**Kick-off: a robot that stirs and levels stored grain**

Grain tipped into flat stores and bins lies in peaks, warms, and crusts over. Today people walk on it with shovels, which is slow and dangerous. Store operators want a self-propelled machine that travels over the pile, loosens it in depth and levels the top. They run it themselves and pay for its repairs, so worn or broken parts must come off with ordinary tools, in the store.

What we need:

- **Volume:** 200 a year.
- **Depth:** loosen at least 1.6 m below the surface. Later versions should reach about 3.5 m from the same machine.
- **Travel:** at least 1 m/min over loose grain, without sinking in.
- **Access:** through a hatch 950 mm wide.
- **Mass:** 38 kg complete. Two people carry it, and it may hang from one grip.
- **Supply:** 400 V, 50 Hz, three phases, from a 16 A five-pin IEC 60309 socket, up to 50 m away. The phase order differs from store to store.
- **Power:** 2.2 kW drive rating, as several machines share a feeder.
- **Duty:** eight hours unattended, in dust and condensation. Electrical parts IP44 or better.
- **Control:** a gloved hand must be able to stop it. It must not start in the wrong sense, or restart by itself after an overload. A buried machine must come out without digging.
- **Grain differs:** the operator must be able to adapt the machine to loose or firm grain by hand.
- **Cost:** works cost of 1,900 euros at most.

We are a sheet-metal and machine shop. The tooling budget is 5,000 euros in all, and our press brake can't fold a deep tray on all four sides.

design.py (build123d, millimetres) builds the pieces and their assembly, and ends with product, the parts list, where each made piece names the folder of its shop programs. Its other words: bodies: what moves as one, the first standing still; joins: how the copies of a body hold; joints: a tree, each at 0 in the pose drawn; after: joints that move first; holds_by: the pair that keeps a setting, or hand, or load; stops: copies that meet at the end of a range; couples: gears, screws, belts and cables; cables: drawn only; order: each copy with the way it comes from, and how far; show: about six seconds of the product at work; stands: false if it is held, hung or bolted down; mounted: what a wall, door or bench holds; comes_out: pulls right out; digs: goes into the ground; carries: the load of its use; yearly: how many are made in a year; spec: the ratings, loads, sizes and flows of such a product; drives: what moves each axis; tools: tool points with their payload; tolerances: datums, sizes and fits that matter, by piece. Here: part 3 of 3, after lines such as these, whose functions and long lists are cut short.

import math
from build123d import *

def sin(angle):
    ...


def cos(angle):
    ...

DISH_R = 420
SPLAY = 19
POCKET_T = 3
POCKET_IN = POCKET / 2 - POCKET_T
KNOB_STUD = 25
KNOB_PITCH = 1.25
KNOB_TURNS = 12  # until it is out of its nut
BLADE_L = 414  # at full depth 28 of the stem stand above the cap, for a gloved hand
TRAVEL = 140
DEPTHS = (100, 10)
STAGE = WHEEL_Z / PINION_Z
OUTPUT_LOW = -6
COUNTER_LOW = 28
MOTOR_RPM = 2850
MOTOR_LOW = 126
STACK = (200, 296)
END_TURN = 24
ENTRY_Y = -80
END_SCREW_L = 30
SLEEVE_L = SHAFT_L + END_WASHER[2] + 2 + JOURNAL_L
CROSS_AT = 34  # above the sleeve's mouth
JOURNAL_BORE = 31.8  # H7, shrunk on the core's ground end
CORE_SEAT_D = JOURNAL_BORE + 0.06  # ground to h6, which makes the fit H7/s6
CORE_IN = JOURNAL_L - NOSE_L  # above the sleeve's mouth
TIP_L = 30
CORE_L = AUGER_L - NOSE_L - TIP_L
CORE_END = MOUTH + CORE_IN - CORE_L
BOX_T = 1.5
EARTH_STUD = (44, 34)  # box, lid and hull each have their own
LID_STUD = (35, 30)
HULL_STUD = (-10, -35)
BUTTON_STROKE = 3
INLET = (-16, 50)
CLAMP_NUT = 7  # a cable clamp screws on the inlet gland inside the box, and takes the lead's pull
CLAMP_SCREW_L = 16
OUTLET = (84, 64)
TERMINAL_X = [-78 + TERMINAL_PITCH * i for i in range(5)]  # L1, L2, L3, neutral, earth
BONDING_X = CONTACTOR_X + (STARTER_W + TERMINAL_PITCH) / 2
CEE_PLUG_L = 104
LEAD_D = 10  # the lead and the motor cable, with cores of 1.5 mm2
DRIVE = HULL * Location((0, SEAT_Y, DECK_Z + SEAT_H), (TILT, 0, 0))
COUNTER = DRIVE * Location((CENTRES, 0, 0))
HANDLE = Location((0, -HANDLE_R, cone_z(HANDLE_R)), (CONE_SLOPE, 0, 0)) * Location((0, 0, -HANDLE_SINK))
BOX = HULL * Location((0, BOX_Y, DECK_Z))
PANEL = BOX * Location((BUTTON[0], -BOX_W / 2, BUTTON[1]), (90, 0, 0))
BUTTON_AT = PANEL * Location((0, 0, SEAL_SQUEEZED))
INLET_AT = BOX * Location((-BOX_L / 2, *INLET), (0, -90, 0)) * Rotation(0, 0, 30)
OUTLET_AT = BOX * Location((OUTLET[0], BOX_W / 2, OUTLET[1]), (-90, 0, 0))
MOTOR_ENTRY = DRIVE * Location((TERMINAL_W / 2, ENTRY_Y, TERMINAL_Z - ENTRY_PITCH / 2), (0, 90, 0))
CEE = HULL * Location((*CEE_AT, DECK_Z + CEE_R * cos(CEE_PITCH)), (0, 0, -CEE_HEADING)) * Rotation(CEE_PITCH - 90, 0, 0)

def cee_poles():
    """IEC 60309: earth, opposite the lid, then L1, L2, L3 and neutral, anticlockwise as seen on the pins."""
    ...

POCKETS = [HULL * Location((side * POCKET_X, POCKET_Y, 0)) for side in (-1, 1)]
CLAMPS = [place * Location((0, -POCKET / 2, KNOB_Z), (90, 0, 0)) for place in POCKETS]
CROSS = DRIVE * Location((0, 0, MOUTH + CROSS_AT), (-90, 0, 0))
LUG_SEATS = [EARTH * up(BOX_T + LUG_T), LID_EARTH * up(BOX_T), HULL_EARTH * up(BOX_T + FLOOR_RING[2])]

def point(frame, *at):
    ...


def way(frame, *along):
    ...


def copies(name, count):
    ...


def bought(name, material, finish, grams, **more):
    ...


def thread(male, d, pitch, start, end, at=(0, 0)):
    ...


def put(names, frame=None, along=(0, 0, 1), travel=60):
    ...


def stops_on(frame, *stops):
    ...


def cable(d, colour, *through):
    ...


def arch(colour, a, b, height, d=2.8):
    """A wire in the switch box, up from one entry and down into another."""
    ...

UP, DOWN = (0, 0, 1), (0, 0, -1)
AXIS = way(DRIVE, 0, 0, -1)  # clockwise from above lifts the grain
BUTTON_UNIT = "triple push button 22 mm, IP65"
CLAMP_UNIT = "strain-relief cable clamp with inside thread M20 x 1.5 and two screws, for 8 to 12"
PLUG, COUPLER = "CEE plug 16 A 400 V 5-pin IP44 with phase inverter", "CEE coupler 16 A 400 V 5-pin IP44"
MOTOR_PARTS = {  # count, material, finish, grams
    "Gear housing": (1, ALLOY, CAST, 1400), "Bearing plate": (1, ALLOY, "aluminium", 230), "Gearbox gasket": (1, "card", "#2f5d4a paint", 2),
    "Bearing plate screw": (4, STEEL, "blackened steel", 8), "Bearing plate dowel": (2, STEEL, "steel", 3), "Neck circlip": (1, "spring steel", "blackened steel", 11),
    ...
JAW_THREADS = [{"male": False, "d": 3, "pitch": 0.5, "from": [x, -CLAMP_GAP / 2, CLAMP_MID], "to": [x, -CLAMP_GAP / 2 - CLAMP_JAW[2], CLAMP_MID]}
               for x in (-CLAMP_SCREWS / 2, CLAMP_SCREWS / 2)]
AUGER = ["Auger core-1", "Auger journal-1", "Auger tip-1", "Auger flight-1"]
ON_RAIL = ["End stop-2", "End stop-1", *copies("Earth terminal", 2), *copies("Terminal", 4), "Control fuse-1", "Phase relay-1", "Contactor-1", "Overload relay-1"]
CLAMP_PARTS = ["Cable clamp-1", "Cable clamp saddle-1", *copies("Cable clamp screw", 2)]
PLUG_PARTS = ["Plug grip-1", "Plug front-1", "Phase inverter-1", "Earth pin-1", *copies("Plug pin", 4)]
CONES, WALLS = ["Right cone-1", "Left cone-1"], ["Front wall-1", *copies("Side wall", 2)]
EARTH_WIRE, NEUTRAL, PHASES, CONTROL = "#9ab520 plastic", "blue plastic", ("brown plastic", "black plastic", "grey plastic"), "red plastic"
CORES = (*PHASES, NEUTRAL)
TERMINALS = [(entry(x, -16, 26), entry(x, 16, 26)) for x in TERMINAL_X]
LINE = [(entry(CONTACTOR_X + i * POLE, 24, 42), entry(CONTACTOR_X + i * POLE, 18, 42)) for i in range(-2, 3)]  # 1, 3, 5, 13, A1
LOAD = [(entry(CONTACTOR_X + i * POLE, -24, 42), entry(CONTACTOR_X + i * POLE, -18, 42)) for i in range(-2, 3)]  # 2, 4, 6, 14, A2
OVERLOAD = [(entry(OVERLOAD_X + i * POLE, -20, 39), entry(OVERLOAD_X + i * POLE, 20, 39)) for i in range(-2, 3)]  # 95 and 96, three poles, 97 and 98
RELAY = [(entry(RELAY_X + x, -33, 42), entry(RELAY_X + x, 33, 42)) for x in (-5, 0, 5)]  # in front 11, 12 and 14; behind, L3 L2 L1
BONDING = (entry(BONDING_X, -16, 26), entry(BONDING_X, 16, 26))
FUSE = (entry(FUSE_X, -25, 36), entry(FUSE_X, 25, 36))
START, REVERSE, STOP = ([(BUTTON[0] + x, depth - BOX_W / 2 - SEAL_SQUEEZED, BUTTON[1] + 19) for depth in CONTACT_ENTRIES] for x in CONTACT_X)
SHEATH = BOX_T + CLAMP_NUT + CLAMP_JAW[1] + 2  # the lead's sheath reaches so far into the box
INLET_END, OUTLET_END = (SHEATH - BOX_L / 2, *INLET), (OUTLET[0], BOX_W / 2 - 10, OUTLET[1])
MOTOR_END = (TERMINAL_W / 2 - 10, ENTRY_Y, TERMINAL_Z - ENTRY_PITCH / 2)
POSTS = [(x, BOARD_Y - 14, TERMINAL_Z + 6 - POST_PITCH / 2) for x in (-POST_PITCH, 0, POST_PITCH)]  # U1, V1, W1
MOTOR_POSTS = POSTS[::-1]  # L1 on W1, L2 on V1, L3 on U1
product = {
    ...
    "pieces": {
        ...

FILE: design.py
        "Knob": bought("cross knob DIN 6335, 40 across, stud M8 x 25", "PA6-GF30", "black plastic", 28, threads=[thread(True, 8, KNOB_PITCH, 0, -KNOB_STUD)]),
        "Weld nut": bought("hexagon weld nut DIN 929 M8", "cold-heading steel C10C", "zinc steel", 6, threads=[thread(False, 8, KNOB_PITCH, -0.8, 6.5)]),
        "Rail": bought("top-hat rail EN 60715 35 x 7.5", "galvanised steel DX51D", "zinc steel", 70),
        "Earth terminal": bought("earth terminal block 2.5 mm2, push-in", "PA6 V0", EARTH_WIRE, 10),
        "End stop": bought("end bracket for rail 35, 5 wide", "PA6 V0", "grey plastic", 5),
        "Terminal": bought("terminal block 2.5 mm2 24 A, push-in", "PA6 V0", "grey plastic", 7),
        "Control fuse": bought("fuse terminal block with fuse 5 x 20, 2 A 250 V", "PA6 V0", "black plastic", 18),
        "Phase relay": bought("phase-sequence relay 3 x 400 V, changeover contact 6 A", "PC V0", "#e2e4e4 plastic", 70),
        "Contactor": bought("contactor 4 kW 9 A AC-3, three poles and one make contact, coil 230 V", "PA6 V0", "dark grey plastic", 180),
        "Overload relay": bought("thermal overload relay 4 to 6.3 A, class 10, set to hand reset", "PA6 V0", "grey plastic", 150),
        "Button head": bought(BUTTON_UNIT, "PA6", "#dfe2e2 plastic", 16, threads=[thread(True, 22, 1.5, 0, -12)]),
        "Start key": bought(BUTTON_UNIT, "PA6", "#17694a plastic", 3), "Stop key": bought(BUTTON_UNIT, "PA6", "#c0303a plastic", 3),
        "Reverse key": bought(BUTTON_UNIT, "PA6", "#eceeec plastic", 2),
        "Button seal": bought("flat panel seal for the push button", "rubber NBR", "black rubber", 2),
        "Button nut": bought("ring nut M22 x 1.5", "PA6", "black plastic", 2, threads=[thread(False, 22, 1.5, 0, 6)]),
        "Reset button": bought("reset push button 22 mm with adjustable plunger for overload relays, IP65", "PA6", "blue plastic", 20, threads=[thread(True, 22, 1.5, 0, -12)]),
        "Reset seal": bought("flat sealing ring for push button 22 mm", "rubber NBR", "black rubber", 0.5),
        "Contact block": bought("switch contact block, two make and one break, 230 V 6 A", "PA6 V0", "dark grey plastic", 38),
        "Gland": bought("cable gland M20 x 1.5 for 6 to 12", "PA6", "#aab2b8 plastic", 11, threads=[thread(True, 20, 1.5, 0, -9)]),
        "Gland seal": bought("flat sealing ring for M20", "rubber NBR", "black rubber", 0.3),
        "Gland nut": bought("gland lock nut M20 x 1.5", "PA6", "#aab2b8 plastic", 2, threads=[thread(False, 20, 1.5, 0, 6)]),
        "Cable clamp": bought(CLAMP_UNIT, "PA6-GF30", "dark grey plastic", 6, threads=[thread(False, 20, 1.5, 0, CLAMP_NUT), *JAW_THREADS]),
        "Cable clamp saddle": bought(CLAMP_UNIT, "PA6-GF30", "dark grey plastic", 2),
        "Cable clamp screw": bought(CLAMP_UNIT, "cold-heading steel C10C", "zinc steel", 1, threads=[thread(True, 3, 0.5, 0, -CLAMP_SCREW_L)]),
        "Earth lug": bought("ring lug M5 for 1.5 mm2", "copper", "tin", 1),
        "Seat lock washer": bought("wedge-lock washer DIN 25201 M8", "steel C45", "zinc steel", 1.5),
        "End lock washer": bought("wedge-lock washer DIN 25201 M10", "steel C45", "zinc steel", 2.2),
        "Lock washer": bought("toothed lock washer DIN 6797 A 5.3", "spring steel", "zinc steel", 0.2),
        "Floor ring": bought("soft aluminium washer DIN 7603 A 5 x 9", "aluminium 1050-H14", "aluminium", 0.1),
        "Plug grip": bought(PLUG, "PA6", "#eceeec plastic", 58), "Plug front": bought(PLUG, "PA6", "#eceeec plastic", 35),
        "Phase inverter": bought(PLUG, "PA6", "dark grey plastic", 3),
        "Earth pin": bought(PLUG, "brass C360", "brass", 18), "Plug pin": bought(PLUG, "brass C360", "brass", 12),
        "Coupler front": bought(COUPLER, "PA6", "#d02a2a plastic", 120), "Coupler grip": bought(COUPLER, "PA6", "#eceeec plastic", 60),
        **{name: {"bought": size} for name, size in {
            "Deck nut": "CLINCH M5", "Lid standoff": "STANDOFF M4x4", "Rail stud": "STUD M5x8", "Earth stud": "STUD M5x10", "Hull earth stud": "STUD M5x14",
            "Nut": "ISO4032 M5", "Lid washer": "NYLON M4", "Knob washer": "ISO7089 M8", "Handle screw": "ISO4762 M6x25", "Seat screw": "ISO4762 M8x25",
            "End screw": f"ISO4762 M10x{END_SCREW_L}", "Cross bolt": "ISO4762 M10x60", "Cross nut": "ISO7040 M10",
            "Box screw": "ISO7045 M5x10", "Lid screw": "ISO7045 M4x8"}.items()},
    },
    "tolerances": {
        "Auger journal": {"features": [{"at": [JOURNAL_BORE / 2, 0, CROSS_AT / 2], "size": "H7"}]},
        "Auger core": {"features": [{"at": [CORE_SEAT_D / 2, 0, CORE_L - CORE_IN + CROSS_AT / 2], "size": "h6"}]},
    },
    "bodies": {
        "frame": ["Deck-1"],
        "auger": [*AUGER, "Coupling sleeve-1", "Coupling flight-1", "Deflector-1", "End washer-1", "End lock washer-1", "End screw-1", "Cross bolt-1", "Cross nut-1",
                  "Output shaft-1", "Output key-1", "Second wheel-1", "Second wheel key-1", "Output circlip-1", "Bearing 6007 inner-1", "Bearing 6205 inner-2"],
        "countershaft": ["Countershaft-1", "First wheel-1", "First wheel key-1", "First wheel circlip-1", "Bearing 6202 inner-1", "Bearing 6001 inner-1"],
        "rotor": ["Motor shaft-1", "Rotor-1", "Fan-1", "Bearing 6205 inner-1", "Bearing 6204 inner-1"],
        "near plate": ["Torque plate-1"], "far plate": ["Torque plate-2"], "near knob": ["Knob-1"], "far knob": ["Knob-2"],
        "start key": ["Start key-1"], "stop key": ["Stop key-1"], "reverse key": ["Reverse key-1"],
    },
    "joins": [
        # The hull is TIG welded in a jig, with the handle bosses screwed to a bar and the pockets standing on the table that the sole lies on.
        # Its rim, outlet and pocket mouths are then dressed by hand to 0.3, since it is carried by them.
        ["Motor seat-1", "Deck-1", "weld"], [*CONES, "weld"], *[[name, "Front wall-1", "weld"] for name in WALLS[1:]],
        *[[name, other, "weld"] for name in WALLS + CONES for other in ("Deck-1", "Pan-1")],
        *[[name, other, "weld"] for name, wall in zip(copies("Rib", 2), WALLS[1:]) for other in ("Deck-1", wall)],
        *[["Seat plate-1", other, "weld"] for other in ("Deck-1", *WALLS)],
        *[[f"Handle rib-{i}", other, "weld"] for i in (1, 2) for other in ("Deck-1", "Front wall-1", f"Handle boss-{i}")],
        *[[f"{name}-{i}", cone, "weld"] for i, cone in ((1, "Left cone-1"), (2, "Right cone-1")) for name in ("Side wall", "Pocket", "Handle boss")],
        *[[name, "Pan-1", "weld"] for name in copies("Pocket", 2)],
        *[[f"Weld nut-{i}", f"Pocket cap-{i}", "weld"] for i in (1, 2)],
        # The flights are stitched on by MAG, from side to side. The auger's flight is stitched to the core over STITCHED_TURNS from the tip only,
        # with the toes dressed; it is then drawn tight and welded to the journal's skirt. No weld or arc strike may touch the core between them.
        *[[name, "Auger core-1", "weld"] for name in ("Auger tip-1", "Auger flight-1")], ["Coupling flight-1", "Coupling sleeve-1", "weld"],
        ["Auger journal-1", "Auger core-1", "press"], ["Auger flight-1", "Auger journal-1", "weld"],
        *[[name, "Deck-1", "press"] for name in (*copies("Deck nut", 4), "Hull earth stud-1")], ["Earth stud-2", "Box lid-1", "press"],
        *[[name, "Switch box-1", "press"] for name in (*copies("Rail stud", 2), "Earth stud-1")], *[[name, "Box rim-1", "press"] for name in copies("Lid standoff", 4)],
        *[[name, "Rail-1", "snap"] for name in ON_RAIL],
        ["Box front-1", "Switch box-1", "weld"], ["Box back-1", "Switch box-1", "weld"], *[["Box rim-1", name, "weld"] for name in ("Switch box-1", "Box front-1", "Box back-1")],
        ["Contact block-1", "Button head-1", "snap"], ["Lid gasket-1", "Box lid-1", "glue"],
        ["Coupler front-1", "Plug front-1", "press"], ["Coupler front-1", "Deck-1", "rests"],
    ],
    "joints": [
        {"name": "auger", "type": "hinge", "on": "frame", "moves": "auger", "at": point(DRIVE, 0, 0, OUTPUT_LOW + 7), "axis": AXIS},
        {"name": "countershaft", "type": "hinge", "on": "frame", "moves": "countershaft", "at": point(COUNTER, 0, 0, COUNTER_LOW + 5), "axis": AXIS},
        {"name": "rotor", "type": "hinge", "on": "frame", "moves": "rotor", "at": point(DRIVE, 0, 0, MOTOR_LOW + 7), "axis": AXIS},
        *[{"name": f"{side} knob", "type": "screw", "on": "frame", "moves": f"{side} knob", "at": point(place, 0, 0, 0), "axis": [0, -1, 0],
           "pitch": KNOB_PITCH, "range": [0, 360 * KNOB_TURNS], "comes_out": True} for side, place in zip(("near", "far"), CLAMPS)],
        *[{"name": f"{side} plate", "type": "slide", "on": "frame", "moves": f"{side} plate", "at": point(place, 0, 0, -POCKET_T), "axis": [0, 0, -1],
           "range": [-depth, TRAVEL - depth], "after": {f"{side} knob": 360}, "holds_by": [f"Pocket cap-{i}", f"Torque plate-{i}"]}
          for i, side, depth, place in zip((1, 2), ("near", "far"), DEPTHS, CLAMPS)],
        *[{"name": name, "type": "slide", "on": "frame", "moves": f"{name} key", "at": point(BUTTON_AT, 0, y, 8), "axis": [0, 1, 0], "range": [0, BUTTON_STROKE]}
          for name, y in (("start", 14), ("reverse", 0), ("stop", -14))],
    ],
    "stops": [{"joint": f"{side} plate", "at": at - depth, "between": [f"Torque plate-{i}", f"Knob-{i}"]}
              for i, side, depth in zip((1, 2), ("near", "far"), DEPTHS) for at in (0, TRAVEL)],
    "couples": [
        {"follows": "countershaft", "drive": "auger", "ratio": -STAGE, "between": ["Countershaft-1", "Second wheel-1"]},
        {"follows": "rotor", "drive": "countershaft", "ratio": -STAGE, "between": ["Motor shaft-1", "First wheel-1"]},
    ],
    # 2.2 kW at 2850 rpm is 7.4 Nm; through 5.82 : 1 at 96% that is 41 Nm at 490 rpm, and about 2.4 times as much to start.
    # The flights pack up to 9.4 m3 an hour under the chamber's roof; leaving through the outlet of 0.09 m2, that moves the dish by 1.2 to 1.8 m a minute.
    "drives": [{"joint": "auger", "by": ["Stator-1", "Rotor-1"], "rated": 41, "peak": 100, "speed": round(6 * MOTOR_RPM / STAGE**2), "brake": False}],
    # It carries no payload. It reaches as deep as its auger is long, and as far as its lead.
    "tools": [{"on": "Auger tip-1", "at": point(DRIVE, 0, 0, CORE_END - TIP_L), "payload_kg": 0}],
    # Power rail: 400 V, three phases, 4.6 A (30 A to start), from the store's socket with its 16 A breaker and 30 mA RCD: coupler, plug, lead 5 x 1.5, terminals,
    #   contactor, overload relay, motor cable 4 x 1.5, posts and the winding in star. The fan is on the motor's shaft.
    # Turning: L1 L2 L3 lie on W1 V1 U1, so the motor turns anticlockwise on its drive end (IEC 60034-8). That is clockwise from above; two meshes
    #   keep that sense, and the right-handed flight lifts. On a socket of the other phase order the plug's inverter is turned.
    # Control rail: 230 V, 0.1 A, from L1: fuse 2 A, overload 95-96, stop key, phase relay 11-14, start key with the holding
    #   contact 13-14 across it, coil A1-A2, neutral. Stop, overload, a lost phase or the wrong phase order drops the contactor.
    #   The overload relay stays tripped until it is reset by hand through the lid, with the box shut; then the start key must be pressed again.
    # Backing out: the plug's inverter is turned, so the phase relay rests on 11-12 and the start key is dead. From 12 the reverse key feeds A1,
    #   past the holding contact: the auger turns backwards, with its full torque, only while the key is held, and screws itself out of the pile.
    #   The handle only steadies the machine. Stop key and overload relay act in both senses; in the working order the reverse key is dead.
    # Earth: plug, first earth terminal, the box's stud, motor frame; through the rail to the second earth terminal, and from
    #   there to the studs of hull and lid. The lead's earth core lies in a loop and is the last to go taut; the lid's wire is about 280 long,
    #   so that the lid can be laid aside. There is no brake, encoder or sensor.
    "cables": [
        cable(LEAD_D, "#3c4248 rubber", stops_on(CEE, ((0, 0, 34 - CEE_PLUG_L), DOWN), ((0, 0, -CEE_PLUG_L), DOWN)),
              stops_on(BOX, ((-156, 46.5, 18.5), (-1.6, -1, 0.3)), ((-174, 22, 30.5), (-0.2, -1, 0.45)), ((-163, -8, 45), (1.2, -1, 0.55))),
              stops_on(INLET_AT, ((0, 0, 27), DOWN), ((0, 0, -SHEATH), DOWN))),
        cable(LEAD_D, "#b9bbb8 plastic", stops_on(OUTLET_AT, ((0, 0, -10), UP), ((0, 0, 27), UP)),
              stops_on(DRIVE, ((OUTLET[0] + 4, -26, 100), (0.15, 0, 1)), ((113, ENTRY_Y + 14, 166), (0.1, -0.6, 1))), stops_on(MOTOR_ENTRY, ((0, 0, 27), DOWN), ((0, 0, -10), DOWN))),
        *[cable(2.8, colour, stops_on(CEE, ((*pole, -20), DOWN), ((pole[0] / 4, pole[1] / 4, 34 - CEE_PLUG_L), DOWN))) for colour, pole in zip((EARTH_WIRE, *CORES), cee_poles())],
        *[cable(2.8, colour, stops_on(BOX, ((INLET_END[0], INLET[0] + 3 * sin(turn), INLET[1] + 3 * cos(turn)), (1, 0, 0)),
                                      ((front[0] - 10, INLET[0] + 3 * sin(turn), 47 + 2 * i), (1, 0, 0)), ((*front[:2], 37 + i), DOWN), (front, DOWN)))
          for i, (colour, turn, (front, _)) in enumerate(zip(CORES, (144, 216, 72, 288), TERMINALS))],
        cable(2.8, EARTH_WIRE, stops_on(BOX, ((INLET_END[0], INLET[0], INLET[1] + 3), (1, 0, 0)), ((INLET_END[0] + 10, INLET[0], INLET[1] + 13), UP),
                                        ((INLET_END[0] + 10, INLET[0], 74), UP), ((-70, INLET[0], 86), (1, 0, 0)), ((*TERMINALS[4][0][:2], 74), DOWN), (TERMINALS[4][0], DOWN))),
        *[arch(colour, TERMINALS[i][1], LINE[i][1], 78 - 3 * i) for i, colour in enumerate(PHASES)],
        *[arch(colour, LOAD[i][0], OVERLOAD[1 + i][0], 80 - 3 * i) for i, colour in enumerate(PHASES)],
        *[arch(colour, LINE[i][0], RELAY[2 - i][1], 64 + 3 * i, 2.2) for i, colour in enumerate(PHASES)],
        arch(CONTROL, RELAY[2][1], FUSE[1], 74, 2.2), arch(CONTROL, FUSE[0], OVERLOAD[0][1], 84, 2.2),
        arch(CONTROL, OVERLOAD[0][0], STOP[1], 68, 2.2), arch(CONTROL, STOP[0], RELAY[0][0], 71.5, 2.2),
        arch(CONTROL, RELAY[2][0], START[0], 66.5, 2.2), arch(CONTROL, START[0], LINE[3][0], 71, 2.2),
        arch(CONTROL, START[1], LOAD[3][1], 66.5, 2.2), arch(CONTROL, LOAD[3][1], LINE[4][0], 74, 2.2),
        arch(CONTROL, RELAY[1][0], REVERSE[0], 69, 2.2), arch(CONTROL, REVERSE[1], LINE[4][1], 68, 2.2),
        arch(NEUTRAL, LOAD[4][1], TERMINALS[3][1], 88, 2.2),
        cable(2.8, EARTH_WIRE, stops_on(BOX, (TERMINALS[4][1], UP), ((TERMINAL_X[4], 30, 50), (0, 1, 0)), ((TERMINAL_X[4] + 2, 45, 36), (0.3, 0, -1)),
                                        ((-30, 45, 14), (1, 0, 0)), ((EARTH_STUD[0] - 16, EARTH_STUD[1], BOX_T + 2), (1, 0, 0)))),
        cable(2.8, EARTH_WIRE, stops_on(BOX, ((EARTH_STUD[0] + 16, EARTH_STUD[1], BOX_T + 3), (1, 0, 0)), ((OUTLET[0] - 14, 34, 14.5), UP),
                                        ((OUTLET[0], 31, 53), UP), ((OUTLET_END[0], OUTLET_END[1], OUTLET_END[2] - 2), (0, 1, 0)))),
        cable(2.8, EARTH_WIRE, stops_on(BOX, (BONDING[0], UP), ((BONDING_X, -16, 40), UP), ((BONDING_X, (HULL_STUD[1] - 16) / 2, 49.5), (0, -1, 0)), ((BONDING_X, HULL_STUD[1], 40), DOWN),
                                        ((BONDING_X, HULL_STUD[1], 20), DOWN)), stops_on(LUG_SEATS[2], ((16, 0, 2), (-1, 0, 0)))),
        cable(2.8, EARTH_WIRE, stops_on(BOX, (BONDING[1], UP), ((BONDING_X, 16, 70), UP), ((2, 6, 92), (-1, 0, 0)), ((-75, 6, 92), (-1, 0, 0)),
                                        ((-87, 18, 92), (0, 1, 0)), ((-75, LID_STUD[1], 92), (1, 0, 0))), stops_on(LUG_SEATS[1], ((16, 0, 2), (-1, 0, 0)))),

        *[cable(2.8, colour, stops_on(BOX, (OVERLOAD[1 + i][1], UP), ((OUTLET_END[0] + 2.8 * (i - 1), OUTLET_END[1], OUTLET_END[2] + 1), (0, 1, 0)))) for i, colour in enumerate(PHASES)],
        *[cable(2.8, colour, stops_on(DRIVE, ((MOTOR_END[0], ENTRY_Y - 2, MOTOR_END[2] + 2.8 * (i - 1)), (-1, -0.3, 0)), ((post[0], post[1], post[2] - 3), (-0.5, -0.3, 1))))
          for i, (colour, post) in enumerate(zip(PHASES, MOTOR_POSTS))],
        cable(2.8, EARTH_WIRE, stops_on(DRIVE, ((MOTOR_END[0], ENTRY_Y + 2, MOTOR_END[2]), (-1, 0, 0)), ((28, -64.5, MOTOR_END[2] + 8), (0, 1, 0.5)))),
        *[cable(2.2, "white plastic", stops_on(DRIVE, ((post[0], post[1], post[2] - 3), DOWN), ((post[0], -78, STACK[0] - END_TURN / 2), (0, 1, 0)),
                                      ((post[0], -math.sqrt(60**2 - post[0] ** 2), STACK[0] - END_TURN / 2), (0, 1, 0)))) for post in POSTS],
    ],
    "order": [
        {"put": ["Deck-1"]},
        put([*copies("Deck nut", 4), "Hull earth stud-1"], along=DOWN, travel=20),
        put("Front wall-1", along=DOWN, travel=230), put("Seat plate-1", along=DOWN, travel=230), put("Motor seat-1"), put(WALLS[1:], along=DOWN, travel=230),
        *[put(f"Rib-{i}", along=(side * cos(SPLAY), -sin(SPLAY), 0), travel=200) for i, side in ((1, -1), (2, 1))], put(copies("Handle rib", 2), along=(0, -1, 0), travel=200),
        put("Right cone-1", along=(1, 0, 0), travel=250), put("Left cone-1", along=(-1, 0, 0), travel=250),
        put(copies("Handle boss", 2), HANDLE, travel=50), put("Pan-1", along=DOWN, travel=100), put(copies("Pocket", 2), travel=260),
        put("Handle-1", HANDLE), put(copies("Handle screw", 2), HANDLE),
        # The switch box is fitted out, wired and shut before the gear motor overhangs it.
        {"group": "rim", "steps": [{"put": ["Box rim-1"]}, put(copies("Lid standoff", 4), along=DOWN, travel=10)]},
        {"group": "box", "steps": [
            {"put": ["Switch box-1"]}, put([*copies("Rail stud", 2), "Earth stud-1"], along=DOWN, travel=20),
            put("Box front-1", along=(0, -1, 0), travel=20), put("Box back-1", along=(0, 1, 0), travel=20), put("@rim", travel=20)]},
        put("@box"), put(copies("Floor ring", 5), travel=110), put(copies("Box screw", 4), travel=110),
        {"put": ["Rail-1"], "path": [[0, 0, 12], [-5.5, 0, 0], [0, 0, 100]]}, put(["Earth lug-1", "Earth lug-4"], travel=110), put("Earth lug-2", travel=110),
        *[put([f"{name}-{i}" for i in (1, 2, 3, 5)], travel=110) for name in ("Lock washer", "Nut")],
        put("Gland seal-1", INLET_AT, travel=10), put("Gland-1", INLET_AT, travel=20), {"put": CLAMP_PARTS, "path": [[25, 0, 0], [0, 0, 80]]},
        put("Gland seal-2", OUTLET_AT, travel=10), put("Gland-2", OUTLET_AT, travel=12), {"put": ["Gland nut-1"], "path": [[0, -30, 0], [0, 0, 70]]},
        put("Button seal-1", PANEL, travel=10), put(["Button head-1", "Start key-1", "Reverse key-1", "Stop key-1"], PANEL, travel=30),
        *[{"put": [name], "path": [[0, 22, 0], [0, 0, 90]]} for name in ("Button nut-1", "Contact block-1")],
        {"put": ON_RAIL[:1], "path": [[0, 0, 10], [-20, 0, 0], [0, 0, 100]]}, *[put(name, travel=100) for name in ON_RAIL[1:]],
        {"group": "lid", "steps": [{"put": ["Box lid-1"]}, put("Earth stud-2", travel=20),
                                   put("Reset seal-1", travel=10), put("Reset button-1", travel=45), put("Button nut-2", along=DOWN, travel=40),
                                   *[put(names, along=DOWN, travel=30) for names in ("Earth lug-3", "Lock washer-4", "Nut-4", "Lid gasket-1")]]},
        put("@lid", travel=45), put(copies("Lid washer", 4), travel=10), put(copies("Lid screw", 4), travel=20),
        put([name for part, (count, *_) in MOTOR_PARTS.items() for name in copies(part, count)], DRIVE, travel=200),
        put(copies("Seat lock washer", 4), DRIVE, DOWN), put(copies("Seat screw", 4), DRIVE, DOWN), put("Deflector-1", DRIVE, DOWN, 80),
        {"group": "coupling", "steps": [{"put": ["Coupling sleeve-1"]}, put("Coupling flight-1", DRIVE, DOWN, SLEEVE_L)]}, put("@coupling", DRIVE, DOWN, 80),
        put("End washer-1", DRIVE, DOWN, 90), put("End lock washer-1", DRIVE, DOWN, 90), put("End screw-1", DRIVE, DOWN, 110),
        put("Gland seal-3", MOTOR_ENTRY, travel=10), put("Gland-3", MOTOR_ENTRY, travel=30),
        put(copies("Torque plate", 2), along=DOWN, travel=BLADE_L),
        *[step for i in (1, 2) for step in ({"group": f"cap {i}", "steps": [{"put": [f"Pocket cap-{i}"]}, put(f"Weld nut-{i}", along=(0, 1, 0), travel=10)]}, put(f"@cap {i}"))],
        put(copies("Knob washer", 2), along=(0, -1, 0), travel=10), put(copies("Knob", 2), along=(0, -1, 0), travel=40),
        {"group": "connector", "steps": [{"put": PLUG_PARTS}, put(["Coupler front-1", "Coupler grip-1"], CEE, travel=80)]}, put("@connector", along=(-0.3, 0, 1)),
        # After welding the auger is straightened on rollers, until it runs true to its journal within 1 mm at the tip. The journal goes in greased.
        {"group": "auger", "steps": [{"put": ["Auger core-1"]}, put("Auger journal-1", DRIVE, travel=120), put("Auger flight-1", DRIVE, DOWN, CORE_L), put("Auger tip-1", DRIVE, DOWN, 40)]},
        put("@auger", DRIVE, DOWN, 100), put("Cross bolt-1", CROSS, travel=70), put("Cross nut-1", CROSS, DOWN, 20),
    ],
    "show": [
        {"move": {"near knob": 360, "far knob": 360}, "seconds": 0.6},
        {"move": {"near plate": TRAVEL - DEPTHS[0], "far plate": TRAVEL - DEPTHS[1]}, "seconds": 1.2},
        {"move": {"near knob": 0, "far knob": 0}, "seconds": 0.6},
        {"move": {"start": BUTTON_STROKE}, "seconds": 0.2},
        {"move": {"start": 0, "auger": 90}, "seconds": 0.3},
        {"move": {"auger": 2070}, "seconds": 3.3, "steady": True},
        {"move": {"stop": BUTTON_STROKE, "auger": 2160}, "seconds": 0.3},
        {"move": {"stop": 0}, "seconds": 0.2},
    ],
    "stands": False, "mounted": ["Pan-1"],
    "digs": ["Auger tip-1"],  # auger and coupling have no guard: the auger works in the pile, the coupling deep in the chamber
    "carries": [{"on": ["Auger core-1"], "newtons": 800, "way": AXIS}],  # the grain's pull on the auger, estimated
    "spec": {"grams": 38000, "size": [2 * DISH_R, 2 * DISH_R, None], "volts": 400, "watts": 2200, "loads": [
        {"joint": "auger", "newton_metres": 41},
        {"on": "Auger tip-1", "newtons": 75, "way": way(DRIVE, 0, 1, 0)},  # digging in from the level, 150 Nm at the seat, estimated
        {"on": "Handle-1", "newtons": 430, "way": UP},  # the whole machine
        {"on": "Torque plate-1", "newtons": 210, "way": [0, 1, 0], "at": point(POCKETS[0], 0, -POCKET_IN, -DEPTHS[0] / 2)},  # the starting torque
    ]},
}
